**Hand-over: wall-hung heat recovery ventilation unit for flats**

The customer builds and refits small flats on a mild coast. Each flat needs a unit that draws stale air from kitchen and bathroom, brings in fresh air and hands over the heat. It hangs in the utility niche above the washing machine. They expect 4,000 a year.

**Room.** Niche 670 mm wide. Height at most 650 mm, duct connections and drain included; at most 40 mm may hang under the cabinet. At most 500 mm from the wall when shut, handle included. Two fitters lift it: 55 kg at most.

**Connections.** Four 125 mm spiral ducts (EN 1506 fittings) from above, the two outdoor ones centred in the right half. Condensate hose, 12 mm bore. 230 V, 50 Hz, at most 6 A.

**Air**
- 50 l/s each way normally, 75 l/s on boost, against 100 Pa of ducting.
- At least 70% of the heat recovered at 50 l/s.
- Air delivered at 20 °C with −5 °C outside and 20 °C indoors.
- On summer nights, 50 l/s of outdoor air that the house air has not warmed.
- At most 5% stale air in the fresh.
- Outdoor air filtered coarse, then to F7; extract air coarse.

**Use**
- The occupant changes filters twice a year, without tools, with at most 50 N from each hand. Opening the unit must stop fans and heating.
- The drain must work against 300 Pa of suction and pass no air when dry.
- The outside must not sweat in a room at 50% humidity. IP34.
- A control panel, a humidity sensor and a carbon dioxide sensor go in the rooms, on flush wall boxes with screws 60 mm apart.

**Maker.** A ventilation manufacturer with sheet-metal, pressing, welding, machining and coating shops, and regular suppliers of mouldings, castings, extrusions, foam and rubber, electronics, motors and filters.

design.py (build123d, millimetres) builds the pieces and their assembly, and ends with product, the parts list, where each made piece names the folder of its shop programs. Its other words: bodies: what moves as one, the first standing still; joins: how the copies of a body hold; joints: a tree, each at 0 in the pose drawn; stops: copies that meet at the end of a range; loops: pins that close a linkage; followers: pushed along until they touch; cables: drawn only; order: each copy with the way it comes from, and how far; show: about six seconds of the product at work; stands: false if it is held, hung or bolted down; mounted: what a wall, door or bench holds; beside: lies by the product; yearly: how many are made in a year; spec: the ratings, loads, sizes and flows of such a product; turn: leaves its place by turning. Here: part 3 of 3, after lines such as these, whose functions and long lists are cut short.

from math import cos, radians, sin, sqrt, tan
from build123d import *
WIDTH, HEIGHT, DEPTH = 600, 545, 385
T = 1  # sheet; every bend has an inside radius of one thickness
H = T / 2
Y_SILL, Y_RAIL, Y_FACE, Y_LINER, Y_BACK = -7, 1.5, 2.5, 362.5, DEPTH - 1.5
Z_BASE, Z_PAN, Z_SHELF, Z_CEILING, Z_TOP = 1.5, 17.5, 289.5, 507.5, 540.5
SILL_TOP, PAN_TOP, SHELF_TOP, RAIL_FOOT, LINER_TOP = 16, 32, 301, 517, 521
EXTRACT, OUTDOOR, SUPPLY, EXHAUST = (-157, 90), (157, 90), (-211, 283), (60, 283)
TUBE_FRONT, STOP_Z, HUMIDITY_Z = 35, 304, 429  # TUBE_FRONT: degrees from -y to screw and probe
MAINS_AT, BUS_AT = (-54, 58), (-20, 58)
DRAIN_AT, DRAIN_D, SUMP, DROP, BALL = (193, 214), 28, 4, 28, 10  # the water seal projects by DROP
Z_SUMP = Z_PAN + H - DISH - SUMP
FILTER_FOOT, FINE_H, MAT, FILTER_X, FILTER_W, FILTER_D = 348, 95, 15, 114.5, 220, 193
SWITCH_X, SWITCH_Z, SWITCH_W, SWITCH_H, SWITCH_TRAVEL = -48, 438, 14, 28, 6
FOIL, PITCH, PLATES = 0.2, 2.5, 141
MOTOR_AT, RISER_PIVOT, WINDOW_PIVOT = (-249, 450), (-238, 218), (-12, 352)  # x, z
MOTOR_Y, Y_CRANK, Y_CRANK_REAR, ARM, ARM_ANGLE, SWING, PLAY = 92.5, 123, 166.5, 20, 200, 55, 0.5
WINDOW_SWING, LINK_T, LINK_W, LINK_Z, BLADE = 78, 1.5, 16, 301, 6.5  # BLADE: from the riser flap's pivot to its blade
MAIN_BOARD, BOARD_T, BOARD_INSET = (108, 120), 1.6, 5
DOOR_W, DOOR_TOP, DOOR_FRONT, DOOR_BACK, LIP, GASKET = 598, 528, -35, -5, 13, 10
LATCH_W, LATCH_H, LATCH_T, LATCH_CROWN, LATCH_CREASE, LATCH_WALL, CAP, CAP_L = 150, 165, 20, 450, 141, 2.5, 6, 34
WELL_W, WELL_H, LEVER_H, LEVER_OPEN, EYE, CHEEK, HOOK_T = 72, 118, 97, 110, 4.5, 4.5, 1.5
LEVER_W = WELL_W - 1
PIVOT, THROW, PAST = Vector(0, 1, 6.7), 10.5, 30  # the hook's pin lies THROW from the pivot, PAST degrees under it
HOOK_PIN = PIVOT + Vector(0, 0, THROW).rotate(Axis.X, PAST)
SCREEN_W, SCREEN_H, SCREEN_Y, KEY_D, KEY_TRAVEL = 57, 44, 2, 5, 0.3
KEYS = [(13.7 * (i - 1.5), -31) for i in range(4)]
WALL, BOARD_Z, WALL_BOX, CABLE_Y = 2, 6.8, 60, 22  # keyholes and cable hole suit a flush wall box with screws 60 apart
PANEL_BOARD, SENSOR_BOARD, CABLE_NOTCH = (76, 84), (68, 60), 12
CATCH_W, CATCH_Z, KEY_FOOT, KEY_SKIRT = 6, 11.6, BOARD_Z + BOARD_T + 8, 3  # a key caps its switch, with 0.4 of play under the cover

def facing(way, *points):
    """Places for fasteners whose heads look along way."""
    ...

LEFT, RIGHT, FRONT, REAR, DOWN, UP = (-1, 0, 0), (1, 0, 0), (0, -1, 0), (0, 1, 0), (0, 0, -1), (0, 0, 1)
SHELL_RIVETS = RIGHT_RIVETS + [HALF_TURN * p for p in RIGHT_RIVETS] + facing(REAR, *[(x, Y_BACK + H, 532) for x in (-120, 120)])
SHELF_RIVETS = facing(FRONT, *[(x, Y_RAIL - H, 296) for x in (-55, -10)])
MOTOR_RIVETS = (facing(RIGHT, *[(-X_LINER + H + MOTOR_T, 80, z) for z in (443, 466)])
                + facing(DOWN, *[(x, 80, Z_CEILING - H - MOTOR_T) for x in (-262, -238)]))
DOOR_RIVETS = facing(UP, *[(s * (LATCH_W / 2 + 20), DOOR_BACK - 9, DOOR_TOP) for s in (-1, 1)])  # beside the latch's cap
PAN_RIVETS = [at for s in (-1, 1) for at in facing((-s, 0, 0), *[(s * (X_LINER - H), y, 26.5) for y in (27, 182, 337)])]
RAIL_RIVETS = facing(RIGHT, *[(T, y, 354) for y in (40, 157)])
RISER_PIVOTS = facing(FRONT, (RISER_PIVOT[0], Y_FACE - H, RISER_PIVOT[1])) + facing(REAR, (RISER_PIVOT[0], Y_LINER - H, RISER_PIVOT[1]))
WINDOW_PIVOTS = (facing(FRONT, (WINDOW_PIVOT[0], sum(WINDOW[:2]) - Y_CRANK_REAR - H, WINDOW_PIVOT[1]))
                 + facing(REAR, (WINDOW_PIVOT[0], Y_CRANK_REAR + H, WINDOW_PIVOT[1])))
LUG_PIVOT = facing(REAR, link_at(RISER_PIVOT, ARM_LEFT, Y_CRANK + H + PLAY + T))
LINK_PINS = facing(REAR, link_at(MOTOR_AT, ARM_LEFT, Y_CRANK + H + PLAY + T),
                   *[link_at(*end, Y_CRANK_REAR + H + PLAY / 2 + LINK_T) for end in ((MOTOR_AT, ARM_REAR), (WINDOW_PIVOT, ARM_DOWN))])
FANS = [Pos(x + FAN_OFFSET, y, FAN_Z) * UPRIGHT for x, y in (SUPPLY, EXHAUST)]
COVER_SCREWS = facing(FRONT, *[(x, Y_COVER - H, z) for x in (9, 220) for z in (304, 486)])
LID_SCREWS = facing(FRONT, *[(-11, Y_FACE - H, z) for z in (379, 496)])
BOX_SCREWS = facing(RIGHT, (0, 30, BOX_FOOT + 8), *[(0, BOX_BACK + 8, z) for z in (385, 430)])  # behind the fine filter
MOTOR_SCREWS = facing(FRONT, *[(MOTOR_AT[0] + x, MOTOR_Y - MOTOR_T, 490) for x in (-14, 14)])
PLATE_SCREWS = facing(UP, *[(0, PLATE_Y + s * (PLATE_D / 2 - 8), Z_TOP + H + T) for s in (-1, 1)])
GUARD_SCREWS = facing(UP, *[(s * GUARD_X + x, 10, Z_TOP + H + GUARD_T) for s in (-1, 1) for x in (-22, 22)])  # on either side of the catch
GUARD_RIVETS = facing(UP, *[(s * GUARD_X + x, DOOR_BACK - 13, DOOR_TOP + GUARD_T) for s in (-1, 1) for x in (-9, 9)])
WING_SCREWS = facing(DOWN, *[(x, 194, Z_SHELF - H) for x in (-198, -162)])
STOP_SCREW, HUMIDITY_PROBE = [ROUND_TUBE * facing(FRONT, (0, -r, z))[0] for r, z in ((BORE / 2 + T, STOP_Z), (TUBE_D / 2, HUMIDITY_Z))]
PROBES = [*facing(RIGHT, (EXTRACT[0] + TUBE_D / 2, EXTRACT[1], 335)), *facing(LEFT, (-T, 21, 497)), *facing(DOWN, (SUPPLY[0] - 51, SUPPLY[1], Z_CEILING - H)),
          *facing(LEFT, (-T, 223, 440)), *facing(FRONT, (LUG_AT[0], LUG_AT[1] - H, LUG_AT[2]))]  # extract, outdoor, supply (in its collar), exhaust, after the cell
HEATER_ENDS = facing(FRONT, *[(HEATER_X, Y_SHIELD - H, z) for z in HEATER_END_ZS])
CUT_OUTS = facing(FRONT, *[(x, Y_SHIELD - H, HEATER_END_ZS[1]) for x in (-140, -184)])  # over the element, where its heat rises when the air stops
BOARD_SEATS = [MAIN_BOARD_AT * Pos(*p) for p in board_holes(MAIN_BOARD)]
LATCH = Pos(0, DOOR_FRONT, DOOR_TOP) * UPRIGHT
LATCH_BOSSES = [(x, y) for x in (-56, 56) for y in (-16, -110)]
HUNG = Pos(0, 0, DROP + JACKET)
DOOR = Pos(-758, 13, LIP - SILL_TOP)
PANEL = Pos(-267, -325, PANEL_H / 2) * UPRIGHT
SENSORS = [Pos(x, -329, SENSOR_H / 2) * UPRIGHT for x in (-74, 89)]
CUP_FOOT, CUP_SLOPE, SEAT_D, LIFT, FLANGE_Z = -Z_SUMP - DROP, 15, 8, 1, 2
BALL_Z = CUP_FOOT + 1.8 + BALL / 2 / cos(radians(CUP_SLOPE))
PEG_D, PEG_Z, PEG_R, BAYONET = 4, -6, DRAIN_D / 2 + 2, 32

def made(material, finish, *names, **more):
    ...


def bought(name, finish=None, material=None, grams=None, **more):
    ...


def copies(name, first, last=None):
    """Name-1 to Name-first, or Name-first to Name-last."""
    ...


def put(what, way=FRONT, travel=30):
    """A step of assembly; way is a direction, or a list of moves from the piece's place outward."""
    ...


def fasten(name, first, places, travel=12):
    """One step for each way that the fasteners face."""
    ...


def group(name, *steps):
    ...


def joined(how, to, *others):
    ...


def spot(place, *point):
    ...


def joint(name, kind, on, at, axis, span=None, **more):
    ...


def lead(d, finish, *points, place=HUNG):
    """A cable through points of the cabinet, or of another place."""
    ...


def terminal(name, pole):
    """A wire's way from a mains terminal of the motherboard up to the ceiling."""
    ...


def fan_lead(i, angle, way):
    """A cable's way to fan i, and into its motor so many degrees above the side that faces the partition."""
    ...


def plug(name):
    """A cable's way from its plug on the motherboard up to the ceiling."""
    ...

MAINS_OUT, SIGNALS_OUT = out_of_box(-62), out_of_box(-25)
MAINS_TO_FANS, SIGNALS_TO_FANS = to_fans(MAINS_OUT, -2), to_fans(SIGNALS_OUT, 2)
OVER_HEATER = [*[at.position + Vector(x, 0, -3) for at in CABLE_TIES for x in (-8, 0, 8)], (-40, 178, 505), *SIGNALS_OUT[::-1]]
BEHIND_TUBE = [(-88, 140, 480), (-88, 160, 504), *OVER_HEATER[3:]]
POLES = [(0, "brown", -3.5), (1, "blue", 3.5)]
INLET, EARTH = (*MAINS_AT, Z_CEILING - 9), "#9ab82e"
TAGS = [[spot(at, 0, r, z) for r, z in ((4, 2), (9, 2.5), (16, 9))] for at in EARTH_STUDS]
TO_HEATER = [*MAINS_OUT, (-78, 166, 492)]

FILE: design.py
CABLES = [
    *[lead(d, "white", (x, DEPTH + 4, HEIGHT + 3), (x, y + 25, HEIGHT + 5), (x, y, Z_TOP + 3), (x, y, Z_CEILING + 20), (x, y, INLET[2])) for d, (x, y) in ((7, MAINS_AT), (5, BUS_AT))],
    lead(5, "white", (*BUS_AT, INLET[2]), *plug("bus")[1::-1]),
    lead(2.5, EARTH, INLET, (-40, 50, 490), *TAGS[0][::-1]),
    *[lead(2, EARTH, *TAGS[1], (-45, 120, 488), *fan_lead(i, 15, MAINS_TO_FANS)) for i in (0, 1)],
    lead(2.5, EARTH, *TAGS[1], (-45, 120, 488), *TO_HEATER, (-78, 166, 410), *TAGS[2][::-1]),
    *[lead(2.5, colour, INLET, (SWITCH_X + x, 50, 470), (SWITCH_X + x, 42, SWITCH_Z + 8), (SWITCH_X + x, 33, SWITCH_Z + 8)) for _, colour, x in POLES],
    *[lead(2.5, colour, (SWITCH_X + x, 33, SWITCH_Z - 8), (SWITCH_X + x, 55, SWITCH_Z - 8), (SWITCH_X + x, 66, 492), *terminal("mains", pole)[::-1]) for pole, colour, x in POLES],
    *[lead(2, colour, *terminal(name, pole), *fan_lead(i, -20 * pole, MAINS_TO_FANS)) for i, name in enumerate(("supply fan", "extract fan")) for pole, colour, _ in POLES],
    *[lead(2.5, "light grey", *plug(f"speed {i + 1}"), *fan_lead(i, 35, SIGNALS_TO_FANS)) for i in (0, 1)],
    lead(2.5, "brown", *terminal("heater", 0), *TO_HEATER, (-165, 160, 488), *[spot(CUT_OUTS[1], 0, 5, z) for z in (23, 15)]),
    lead(2.5, "brown", *[spot(CUT_OUTS[i], 0, y, z) for i, y, z in ((1, -5, 15), (1, -5, 22), (0, -5, 22), (0, -5, 15))]),
    lead(2.5, "brown", *[spot(CUT_OUTS[0], 0, 5, z) for z in (15, 23)], *[spot(HEATER_ENDS[0], 0, 0, z) for z in (26, 16)]),
    lead(2.5, "blue", *terminal("heater", 1), *TO_HEATER, (-90, 160, 484), *[spot(HEATER_ENDS[1], 0, 0, z) for z in (26, 16)]),
    lead(3, "light grey", *plug("damper"), *OVER_HEATER[::-1], (-240, Y_CRANK - 4, 498)),
    lead(3, "light grey", *[spot(HUMIDITY_PROBE, 0, 0, z) for z in (1, 8)], (-98, 42, HUMIDITY_Z), (-88, 90, 440), *BEHIND_TUBE, *plug("humidity")[::-1]),
    *[lead(1.5, "light grey", spot(at, 0, 0, 1), spot(at, 0, 0, 7), *way, *plug(f"probe {i}")[::-1]) for i, (at, way) in enumerate(zip(PROBES, (
        [(-88, 130, 350), *BEHIND_TUBE], [], [(-262, 215, 500), *OVER_HEATER], SIGNALS_OUT[::-1],
        [(-232, 42, 320), (-230, 110, 320), (-200, 158, 320), (-130, 160, 325), (-88, 130, 350), *BEHIND_TUBE])), 1)],
    lead(1, "brown", (16, -23, BOARD_Z + BOARD_T + 1), (16, -25.5, 12), (16, -22.5, 15.5), place=PANEL),  # the display's flat cable, drawn round
    *[lead(3, "white", (15, y - 8, 11.5), (12, y - 2, 11.5), (2, y - 2.5, 10.5), (0, y - 3.5, 5), (0, CABLE_Y + 1, 3.5), (0, CABLE_Y, -6), place=at)  # bus, from the wall
      for at, y in [(PANEL, PANEL_BOARD[1] / 2), *[(s, SENSOR_BOARD[1] / 2) for s in SENSORS]]]]

GALVANISED = "galvanised steel DX51D"
STACK = [f"{('Supply', 'Extract')[i % 2]} plate-{i // 2 + 1}" for i in range(PLATES)]
RIVETS = len(SHELL_RIVETS)
PIVOT_AT = lambda xz: spot(HUNG, xz[0], Y_CRANK, xz[1])
FAN = bought("EC scroll fan 130, 230 V 119 W, 5 V PWM input and tacho", "zinc steel", GALVANISED)
ACTUATOR = bought("damper motor 24 V 1 W, 2 Nm, self-locking gear, settable end stops, 8 mm square shaft", "light grey plastic", "ABS V0")
SWITCH = bought("two-pole door switch 250 V 16 A, spring return, snap-in", "light grey plastic", "PA6 V0")
BUTTON = bought("tactile switch 6 x 6 x 8, 1.6 N, spring return", "black plastic", "PA6")

product = {
    "name": "Residential heat recovery ventilation unit",
    "yearly": 4000,
    "pieces": {
        **made(GALVANISED, "white paint", "Side panel", "Base", "Top panel", "Cable plate", "Pan", "Catch bracket", "Door catch"),
        **made("steel DC01", "white paint", "Door skin"),

        **made(GALVANISED, "zinc steel", "Liner", "Ceiling", "Collar", "Shelf", "Partition", "Exhaust riser", "Fan floor", "Cover frame",
               "Filter rail", "Fan cover", "Tube ring", "Extract tube", "Probe lug", "Wall plate", "Support channel", "Extract stand", "Filter stand",
               "Heater bracket", "Motor bracket", "Crank", "Riser link", "Window link", "Riser flap", "Flap lug", "Flap bracket", "Window flap",
               "Switch box", "Switch cover", "Door liner"),
        **made("aluminium 1050-H14", "aluminium", "Supply plate", "Extract plate"),
        **made("aluminium 5052-H32", "aluminium", "Cell end", "Cell cover", "Cell nose"),
        **made("stainless steel 304", "stainless steel", "Latch hook"),

        **made("foam", "light grey foam", "Side insulation", "Back insulation", "Top insulation", "Floor insulation", "Door insulation", "Edge seal",
               "Floor seal", "Sill tape", "Cell gasket", "Support seal", "Flap pad", "Door gasket", "Cell pad", "Tube seal", "Drain gasket", "Fan seal",
               "Front jacket", "Rear jacket"),
        **made("rubber EPDM", "black rubber", "Wall pad"),
        **made("PP", "white plastic", "Drain body"),
        **made("PBT-GF30", "white plastic", "Latch surround", "Latch lever"),
        **made("ABS", "white plastic", "Panel base", "Panel cover", "Sensor base", "Sensor cover", "Drain cup"),  # glue holds the foam on the cup
        **made("ABS", "grey plastic", "Key"),
        **made("FR4", "green", "Motherboard", "Panel board", "CO2 board", "Humidity board"),
        "Fan scroll": FAN | {"grams": 1500}, "Fan wheel": FAN | {"grams": 600},
        "Damper motor": ACTUATOR | {"grams": 200},
        "Damper shaft": ACTUATOR | {"grams": 30, "material": "mild steel S235", "finish": "zinc steel", "threads": [
            {"male": False, "d": 4, "pitch": 0.7, "from": [0, Y_CRANK_REAR + H - 0.1, 0], "to": [0, Y_CRANK_REAR - 10, 0]}]},
        "Door switch": SWITCH | {"grams": 14}, "Switch plunger": SWITCH | {"grams": 3},
        "Key switch": BUTTON, "Key stem": BUTTON,
        "Heater": bought("tubular air heater 230 V 900 W", "stainless steel", "stainless steel 304", 520, threads=[
            {"male": True, "d": 12, "pitch": 1.5, "from": spot(at, 0, 0, -T), "to": spot(at, 0, 0, 8)} for at in HEATER_ENDS]),
        **{n: bought(kind, "aluminium", "aluminium 6061-T6", 8, threads=[{"male": True, "d": 4, "pitch": 0.7, "from": [0, 0, 0], "to": [0, 0, -6]}])
           for n, kind in (("Thermostat", "self-resetting thermostat 90 C 16 A"), ("Thermal cut-out", "manual-reset thermal cut-out 130 C 16 A"))},
        "Fine filter": bought("pleated panel filter F7 220 x 193 x 95", "white card", "felt", 300),
        "Outdoor filter": bought("filter mat G4 228 x 190 x 15", "white felt", "felt", 15),
        "Extract filter": bought("filter mat G4 353 x 143 x 15", "white felt", "felt", 18),
        "Display": bought("backlit LCD module 2.8 in, 3.3 V, with flat cable", "dark grey plastic", "PC", 20),
        "Temperature probe": bought("NTC probe 10k in silicone plug", "grey rubber", "silicone", 2),
        "Humidity probe": bought("humidity probe 5 V in rubber plug", "light grey rubber", "rubber EPDM", 8),
        "Grommet": bought("push-in cable grommet 12", "light grey rubber", "rubber EPDM", 1),
        "Cable tie": bought("push-mount cable tie for a 4.8 hole, heat-stabilised nylon", "black plastic", "PA6 V0", 0.5),
        "Float ball": bought("hollow float ball 10", "white plastic", "PP", 0.2),
        "Fan mount": bought("anti-vibration grommet 7 x 10 for 2 mm plate", "black rubber", "rubber EPDM", 1),
        "Wing screw": bought("wing screw DIN 316 M5x8", "zinc steel", "mild steel S235", threads=[{"male": True, "d": 5, "pitch": 0.8, "from": [0, 0, 0], "to": [0, 0, -8]}]),
        "Gland nut": bought("gland lock nut M16x1.5", "nickel", "brass C360", threads=[{"male": False, "d": 16, "pitch": 1.5, "from": [0, 0, 0], "to": [0, 0, 5]}]),
        "Link pin": bought("clevis pin 4 x 5 with ring groove", "stainless steel", "stainless steel 303"),
        **{n: bought(f"hinge pin {size}, knurled at one end", "stainless steel", "stainless steel 303") for n, size in (("Lever pin", "4 x 149"), ("Hook pin", "3 x 70"))},
        **{n: bought(f"toothed lock washer DIN 6797 A {size}", "zinc steel", "spring steel") for n, size in (("Lock washer", 4.3), ("Wing washer", 5.3))},
        "Edge guard": bought("push-on edge guard for 1 mm sheet, 70 long", "light grey rubber", "rubber EPDM", 2),
        "Earth tag": bought("ring terminal M4", "tin", "copper"),
        **{n: bought("large washer ISO 7093 M4", "zinc steel", "mild steel S235") for n in ("Crank washer", "Fan washer")},
        **{n: bought(size) for n, size in {
            "Rivet": "RIVET 3x2", "Long rivet": "RIVET 3x3", "Pivot rivet": "RIVET 4x3", "Catch rivet": "RIVET 3x4", "Screw": "TAPPING 3.5x9.5", "Case screw": "TAPPING 2.9x6.5",
            "Fan screw": "ISO7045 M4x8", "Fan standoff": "STANDOFF M4x8",
            "Board screw": "ISO7045 M3x6", "Crank screw": "ISO7045 M4x8", "Standoff": "STANDOFF M3x8", "Earth stud": "STUD M4x8", "Nut": "ISO4032 M4",
            "Thin nut": "ISO4035 M12x1.5", "Clinch nut": "CLINCH M5", "Clip": "DIN6799 3.2", "Mains gland": "GLAND M16", "Bus gland": "GLAND M12"}.items()}},
    "bodies": {
        "frame": ["Liner-1"], "supply fan": ["Fan wheel-1"], "extract fan": ["Fan wheel-2"], "switch": ["Switch plunger-1"], "float": ["Float ball-1"],
        "bypass": ["Damper shaft-1", "Crank-1", "Crank washer-1", "Lock washer-6", "Crank screw-1", *copies("Link pin", 2), *copies("Clip", 2)],
        "riser link": ["Riser link-1"], "window link": ["Window link-1"], "riser flap": ["Riser flap-1", "Flap lug-1", "Pivot rivet-5"],
        "window flap": ["Window flap-1", "Flap pad-1", "Link pin-3", "Clip-3"],
        "filters": ["Fine filter-1", "Filter stand-1", "Outdoor filter-1"],  # they also come out one by one
        "door": ["Door skin-1", "Door liner-1", "Door insulation-1", "Door gasket-1", "Cell pad-1", "Latch surround-1", "Lever pin-1",
                 *copies("Door catch", 2), *copies("Catch rivet", 4),
                 *copies("Rivet", RIVETS + 3, RIVETS + 4), *copies("Screw", 15, 18)],
        "latch": ["Latch lever-1", "Hook pin-1"], "hook": ["Latch hook-1"],
        **{f"key {i}": [f"Key-{i}", f"Key stem-{i}"] for i in range(1, 5)}},
    "joins": [
        # spot welds, but for the collars and the ring, which are tacked all round
        *joined("weld", "Liner", "Shelf", "Partition", "Exhaust riser", "Ceiling"), *joined("weld", "Riser flap", "Flap lug"),
        *joined("weld", "Partition", "Shelf", "Ceiling", "Fan floor", "Filter rail-1", "Cover frame"),
        *joined("weld", "Exhaust riser", "Ceiling", "Fan floor", "Filter rail-2", "Cover frame"),
        *joined("weld", "Ceiling", "Cover frame", *copies("Collar", 4)), *joined("weld", "Shelf", "Tube ring", "Probe lug"),
        *joined("glue", "Liner", *copies("Side insulation", 2), "Back insulation", "Edge seal-3", "Pan"),  # the coated pan is bedded in sealant and riveted
        *joined("glue", "Ceiling", "Top insulation", "Tube seal-2", *copies("Fan seal", 2)),
        *joined("glue", "Pan", "Floor insulation", "Floor seal", "Sill tape", "Drain gasket"),
        *joined("glue", "Drain cup", "Front jacket", "Rear jacket"), *joined("glue", "Front jacket", "Rear jacket"),
        *joined("glue", "Shelf", "Edge seal-1", "Edge seal-4", "Tube seal-1"), *joined("glue", "Exhaust riser", "Edge seal-2"),
        *joined("glue", "Window flap", "Flap pad"), *joined("glue", "Support channel", "Support seal"),
        *joined("glue", "Door liner", "Door skin", "Door insulation", "Door gasket"), *joined("glue", "Door skin", "Door insulation"), *joined("glue", "Door gasket", "Cell pad"),
        *[[a, b, "glue"] for a, b in zip(["Cell end-1", *STACK], [*STACK, "Cell end-2"])],
        *joined("glue", STACK[PLATES // 2], *copies("Cell cover", 2), *copies("Cell nose", 2)), *joined("glue", "Cell end", "Cell gasket"),  # the strips are potted on every plate
        *joined("rests", "Floor seal", "Cell cover-2"), *joined("rests", "Cell cover-1", "Support seal", "Extract stand"),
        *joined("rests", "Extract stand", "Extract filter"), *joined("rests", "Fine filter", "Filter stand"), *joined("rests", "Filter stand", "Outdoor filter"),
        *joined("rests", "Wall plate", "Base"),  # the cabinet hangs on the plate's hooks
        *joined("glue", "Base", "Floor insulation", *copies("Wall pad", 2)),
        *joined("press", "Partition", *copies("Earth stud", 2), "Temperature probe-2", "Temperature probe-4", "Grommet-3"),
        *joined("press", "Extract tube", "Temperature probe-1", "Humidity probe"), *joined("press", "Probe lug", "Temperature probe-5"),
        *joined("press", "Heater bracket", "Earth stud-3", *copies("Clinch nut", 2)), *joined("press", "Ceiling", "Temperature probe-3"),
        *joined("press", "Liner", *copies("Fan standoff", 6)), *joined("press", "Fan scroll-1", *copies("Fan mount", 3)), *joined("press", "Fan scroll-2", *copies("Fan mount", 4, 6)),
        *joined("press", "Switch box", *copies("Standoff", 4)), *joined("clamp", "Switch box", "Edge guard"),
        *joined("press", "Cable plate", *copies("Grommet", 2)), *joined("press", "Latch surround", "Lever pin"), *joined("press", "Latch lever", "Hook pin"),
        *joined("snap", "Ceiling", *copies("Cable tie", 2)), *joined("snap", "Switch cover", "Door switch"), *joined("snap", "Drain body", "Drain cup"),  # the bayonet's detent
        *[[f"Key-{i}", f"Key stem-{i}", "press"] for i in range(1, 5)],

        *joined("glue", "Panel cover", "Display"), *joined("solder", "Panel board", *copies("Key switch", 4)),
        *joined("snap", "Panel base", "Panel cover"), *[[f"Sensor cover-{i}", f"Sensor base-{i}", "snap"] for i in (1, 2)]],
    "joints": [
        *[joint(n, "hinge", "frame", spot(HUNG * at, 0, 0, 0), REAR) for n, at in zip(("supply fan", "extract fan"), FANS)],
        joint("bypass", "hinge", "frame", PIVOT_AT(MOTOR_AT), REAR, [0, SWING], holds_by=["Damper motor-1", "Damper shaft-1"]),  # the motor's end stops are set to this range
        joint("riser flap", "hinge", "frame", PIVOT_AT(RISER_PIVOT), REAR), joint("window flap", "hinge", "frame", PIVOT_AT(WINDOW_PIVOT), REAR),
        *[joint(n, "hinge", "bypass", spot(HUNG * at, 0, 0, -H), REAR) for n, at in zip(("riser link", "window link"), LINK_PINS)],
        joint("switch", "slide", "frame", spot(HUNG, SWITCH_X, Y_FACE, SWITCH_Z), REAR, [0, SWITCH_TRAVEL]),  # the shut door presses it in by 5
        joint("float", "slide", "frame", spot(HUNG, *DRAIN_AT, Z_SUMP + BALL_Z), UP, [0, LIFT], holds_by="load"),
        joint("filters", "slide", "frame", spot(HUNG, FILTER_X, FILTER_D / 2, FILTER_FOOT), FRONT, [0, FILTER_D], comes_out=True),
        joint("door", "slide", "frame", spot(DOOR, 0, DOOR_BACK, SILL_TOP), UP, [0, LIP], loose=True),
        joint("latch", "hinge", "door", spot(DOOR * LATCH, *PIVOT), LEFT, [0, LEVER_OPEN], holds_by="hand"),  # with the door shut, the gasket holds it past centre
        joint("hook", "hinge", "latch", spot(DOOR * LATCH, *HOOK_PIN), RIGHT, [-5, LEVER_OPEN]),
        *[joint(f"key {i}", "slide", "frame", spot(PANEL, *k, KEY_FOOT), REAR, [0, KEY_TRAVEL]) for i, k in enumerate(KEYS, 1)]],
    "loops": [{"between": [f"{n} link", f"{n} flap"], "at": spot(HUNG * at, 0, 0, -H), "axis": REAR} for n, at in (("riser", LUG_PIVOT[0]), ("window", LINK_PINS[2]))],
    "followers": [{"joint": "hook", "between": ["Latch hook-1", "Latch surround-1"], "toward": -1}],
    "stops": [{"joint": "bypass", "at": 0, "between": ["Flap pad-1", "Partition-1"]}, {"joint": "bypass", "at": SWING, "between": ["Riser flap-1", "Edge seal-3"]},
              *[{"joint": "latch", "at": a, "between": ["Latch lever-1", "Latch surround-1"]} for a in (0, LEVER_OPEN)]],
    "order": [
        group("butterfly", put("Riser flap"), put("Flap lug", LEFT), put("Riser link", REAR), put("Pivot rivet-5", REAR)),
        group("shelf", put("Shelf"), put(["Tube ring", "Probe lug"], UP), put("@butterfly", LEFT, 70), *fasten("Pivot rivet", 1, RISER_PIVOTS)),
        group("partition", put("Partition"), put(["Filter rail-1", "Cover frame", *copies("Earth stud", 2)], RIGHT), put("Fan floor", RIGHT)),
        group("riser", put("Exhaust riser"), put("Filter rail-2", LEFT)),
        group("ceiling", put("Ceiling"), put(copies("Collar", 4), UP)),
        put("Liner"), put(copies("Fan standoff", 6), REAR), put("@shelf", FRONT, DEPTH), put("@partition", [(0, 0, 15), (0, -12, 0), (0, 0, 300)]), put("@riser", FRONT, DEPTH), put("@ceiling", UP),
        put("Pan", DOWN), *fasten("Rivet", RIVETS + 5, PAN_RIVETS),
        *fasten("Rivet", RIVETS + 1, SHELF_RIVETS), *[put(copies(n, 2), LEFT, 14) for n in ("Lock washer", "Earth tag", "Nut")],
        put(["Mains gland", "Bus gland"], UP), put(["Gland nut", "Thin nut-1"], [(0, 0, -12), (-15, 0, 0), (0, -100, 0)]),
        put([*copies("Fan seal", 2), *copies("Cable tie", 2), "Temperature probe-3"], [(0, 0, -24), (0, -DEPTH, 0)]),
        *[group(f"fan {i}", put([f"Fan scroll-{i}", f"Fan wheel-{i}"]), put(copies("Fan mount", 3 * i - 2, 3 * i), REAR)) for i in (1, 2)],
        put("@fan 1", [(0, -8, 0), (0, 0, -6), (0, -DEPTH, 0)]), put("@fan 2", [(0, -8, 0), (-3.5, 0, -16), (0, -DEPTH, 0)]),
        put(copies("Fan washer", 6), FRONT, 12), put(copies("Fan screw", 6), FRONT, 12),
        put("Fan cover", FRONT, 220), *fasten("Screw", 1, COVER_SCREWS), put(["Temperature probe-2", "Temperature probe-4", "Grommet-3"], LEFT, 15), put("Temperature probe-5"),
        group("flap", put("Window flap"), put("Flap pad", RIGHT), put("Flap bracket", UP), *fasten("Pivot rivet", 3, WINDOW_PIVOTS)),
        put("@flap", [(-62, 0, 0), (0, 0, 20), (0, -200, 0)]), *fasten("Long rivet", 1, RAIL_RIVETS),
        group("motor", put(["Damper motor", "Damper shaft"]), put("Motor bracket"), *fasten("Screw", 7, MOTOR_SCREWS),
              put("Crank", REAR, 50), *[put(n, REAR) for n in ("Crank washer", "Lock washer-6", "Crank screw")]),
        put("Window link", [(0, 3, 0), (0, 0, 70), (0, -70, 0), (-18, 0, 0), (0, -130, 0)]), put("@motor", FRONT, 190), *fasten("Long rivet", 3, MOTOR_RIVETS),
        *[put(f"Link pin-{i}", [(0, 8, 0), aside, (0, -200, 0)]) for i, aside in enumerate(((50, 0, -40), (30, 0, -30), (-60, 0, 0)), 1)],
        *[put(f"Clip-{i}", -Plane(at).x_dir, 8) for i, at in enumerate(LINK_PINS, 1)],
        group("box", put("Switch box"), put(copies("Standoff", 4), LEFT), put("Motherboard", [(20, 0, 0), (0, -160, 0)]), *fasten("Board screw", 1, BOARD_SEATS, 90), put("Edge guard", UP)),
        put("@box", [(-22, 0, 0), (0, -190, 0)]), *fasten("Screw", 12, BOX_SCREWS),
        group("heater", put("Heater bracket"), put(copies("Clinch nut", 2), UP), put("Earth stud-3", REAR),
              *[put(f"{n}-3") for n in ("Lock washer", "Earth tag", "Nut")], put(["Thermostat", "Thermal cut-out"]),
              *[put(copies(n, 4, 5), REAR) for n in ("Lock washer", "Nut")], put("Heater", REAR), put(copies("Thin nut", 2, 3))),
        put("Tube seal-1", DOWN), put("Tube seal-2", [(0, 0, -4), (0, -170, 0)]),
        put("@heater", [(0, 0, 21), (0, -250, 0)]), put(copies("Wing washer", 2), DOWN), *fasten("Wing screw", 1, WING_SCREWS),
        put("Extract tube", [(0, 0, -248), (0, -170, 0)]), put("Screw-11", [Plane(STOP_SCREW).z_dir * 12, (0, 0, 10), (0, -60, 0)]),
        *fasten("Humidity probe", 1, [HUMIDITY_PROBE], 35), put("Temperature probe-1", RIGHT, 15),
        group("lid", put("Switch cover"), put(["Door switch", "Switch plunger"], FRONT, 40)), put("@lid", [(-14, 0, 0), (0, -60, 0)]), *fasten("Screw", 5, LID_SCREWS),
        put("Edge seal-1", FRONT, DEPTH), put("Edge seal-2", FRONT, DEPTH), put(copies("Edge seal", 3, 4), [(0, 0, -100), (0, -DEPTH, 0)]),
        put("Floor seal", [(0, 0, 20), (0, -DEPTH, 0)]), put("Sill tape"),
        put("Top insulation", UP, 60), put("Side insulation-1", RIGHT), put("Side insulation-2", LEFT), put("Back insulation", REAR), put("Floor insulation", DOWN),
        put("Top panel", UP, 50), put("Base", [(0, 0, -16), (0, 400, 0)]), put("Side panel-1", RIGHT), put("Side panel-2", LEFT), *fasten("Rivet", 1, SHELL_RIVETS),
        put("Cable plate", UP), *fasten("Screw", 9, PLATE_SCREWS), put(copies("Grommet", 2), UP),
        put(copies("Catch bracket", 2), UP), *fasten("Screw", 19, GUARD_SCREWS),
        put("Drain gasket", UP), put("Drain body", [(0, 0, 52), (-30, 0, 0), (0, -250, 0)]),
        group("cup", put("Drain cup"), put("Float ball", UP, 50), put("Front jacket"), put("Rear jacket", REAR)), put("@cup", DOWN, 50) | {"turn": {"at": spot(HUNG, *DRAIN_AT, 0), "axis": DOWN, "angle": BAYONET}},
        group("cell", put("Cell end-1"), *[put(n) for n in STACK], put("Cell end-2"), put("Cell gasket", REAR),
              *[put(n, way) for n, way in (("Cell cover-1", UP), ("Cell cover-2", DOWN), ("Cell nose-1", LEFT), ("Cell nose-2", RIGHT))]),
        put("@cell", [(0, 0, 14), (0, -DEPTH, 0)]),
        group("support", put("Support channel"), put("Support seal", DOWN)), put("@support", FRONT, DEPTH),
        group("mat", put("Extract stand"), put("Extract filter", UP)), put("@mat", FRONT, DEPTH),
        put("Fine filter", FRONT, 220), put("Filter stand", FRONT, 220), put("Outdoor filter", [(0, 0, MAT + 1), (0, -220, 0)]),
        put(copies("Wall pad", 2), REAR), put("Wall plate", [(0, 0, -11), (0, 30, 0)]),
        group("latch", put("Latch lever"), put("Latch hook", UP), put("Hook pin", RIGHT, LEVER_W)),
        group("door", put("Door skin"), put("Latch surround"), *fasten("Screw", 15, [LATCH * facing(DOWN, (*b, 0))[0] for b in LATCH_BOSSES]),
              put("Door insulation", REAR), put("Door liner", REAR), *fasten("Rivet", RIVETS + 3, DOOR_RIVETS),
              put(copies("Door catch", 2), UP), *fasten("Catch rivet", 1, GUARD_RIVETS), put("Door gasket", REAR), put("Cell pad", REAR),
              put("@latch", FRONT, 70), put("Lever pin", RIGHT, LATCH_W)),
        put("@door"),
        group("keyboard", put("Panel board"), put(copies("Key switch", 4) + copies("Key stem", 4)), put(copies("Key", 4))),
        group("face", put("Panel cover"), put("Display", REAR)),
        put(["Panel base", *copies("Sensor base", 2)]), put("@keyboard"), put(["CO2 board", "Humidity board"]), put(copies("Case screw", 12)),
        put("@face"), put(copies("Sensor cover", 2))],
    "show": [{"move": {"key 1": KEY_TRAVEL, "switch": SWITCH_TRAVEL - 1}, "light": True, "seconds": 0.6},
             {"move": {"key 1": 0, "supply fan": 1440, "extract fan": 1440, "bypass": SWING}, "seconds": 2, "steady": True},
             {"move": {"supply fan": 2520, "extract fan": 2520, "bypass": 0}, "seconds": 1.2, "steady": True},
             {"move": {"latch": LEVER_OPEN, "switch": 0}, "seconds": 1}, {"move": {"filters": 150}, "seconds": 1},
             {"move": {"filters": 0, "latch": 0}, "seconds": 1}],
    "cables": CABLES,
    "spec": {"volts": 230, "watts": 1150, "ip": 34, "hot": {"Heater-1": 350},
             "flows": [{"of": "air", "bar": 0.003, "in": spot(HUNG, *a, Z_CEILING + 8), "out": spot(HUNG, *b, Z_CEILING + 8)} for a, b in ((OUTDOOR, SUPPLY), (EXTRACT, EXHAUST))],
             "work": [{"drive": "bypass", "by": "motor", "rated": 2000, "out": "window flap", "travel": WINDOW_SWING, "newtons": 500}]},
    "stands": False, "mounted": ["Wall plate-1"],
    "beside": ["Panel base-1", "Panel cover-1", "Panel board-1", "Display-1", *copies("Key switch", 4), *copies("Key stem", 4), *copies("Key", 4),
               "CO2 board-1", "Humidity board-1", *copies("Sensor base", 2), *copies("Sensor cover", 2), *copies("Case screw", 12)],
}
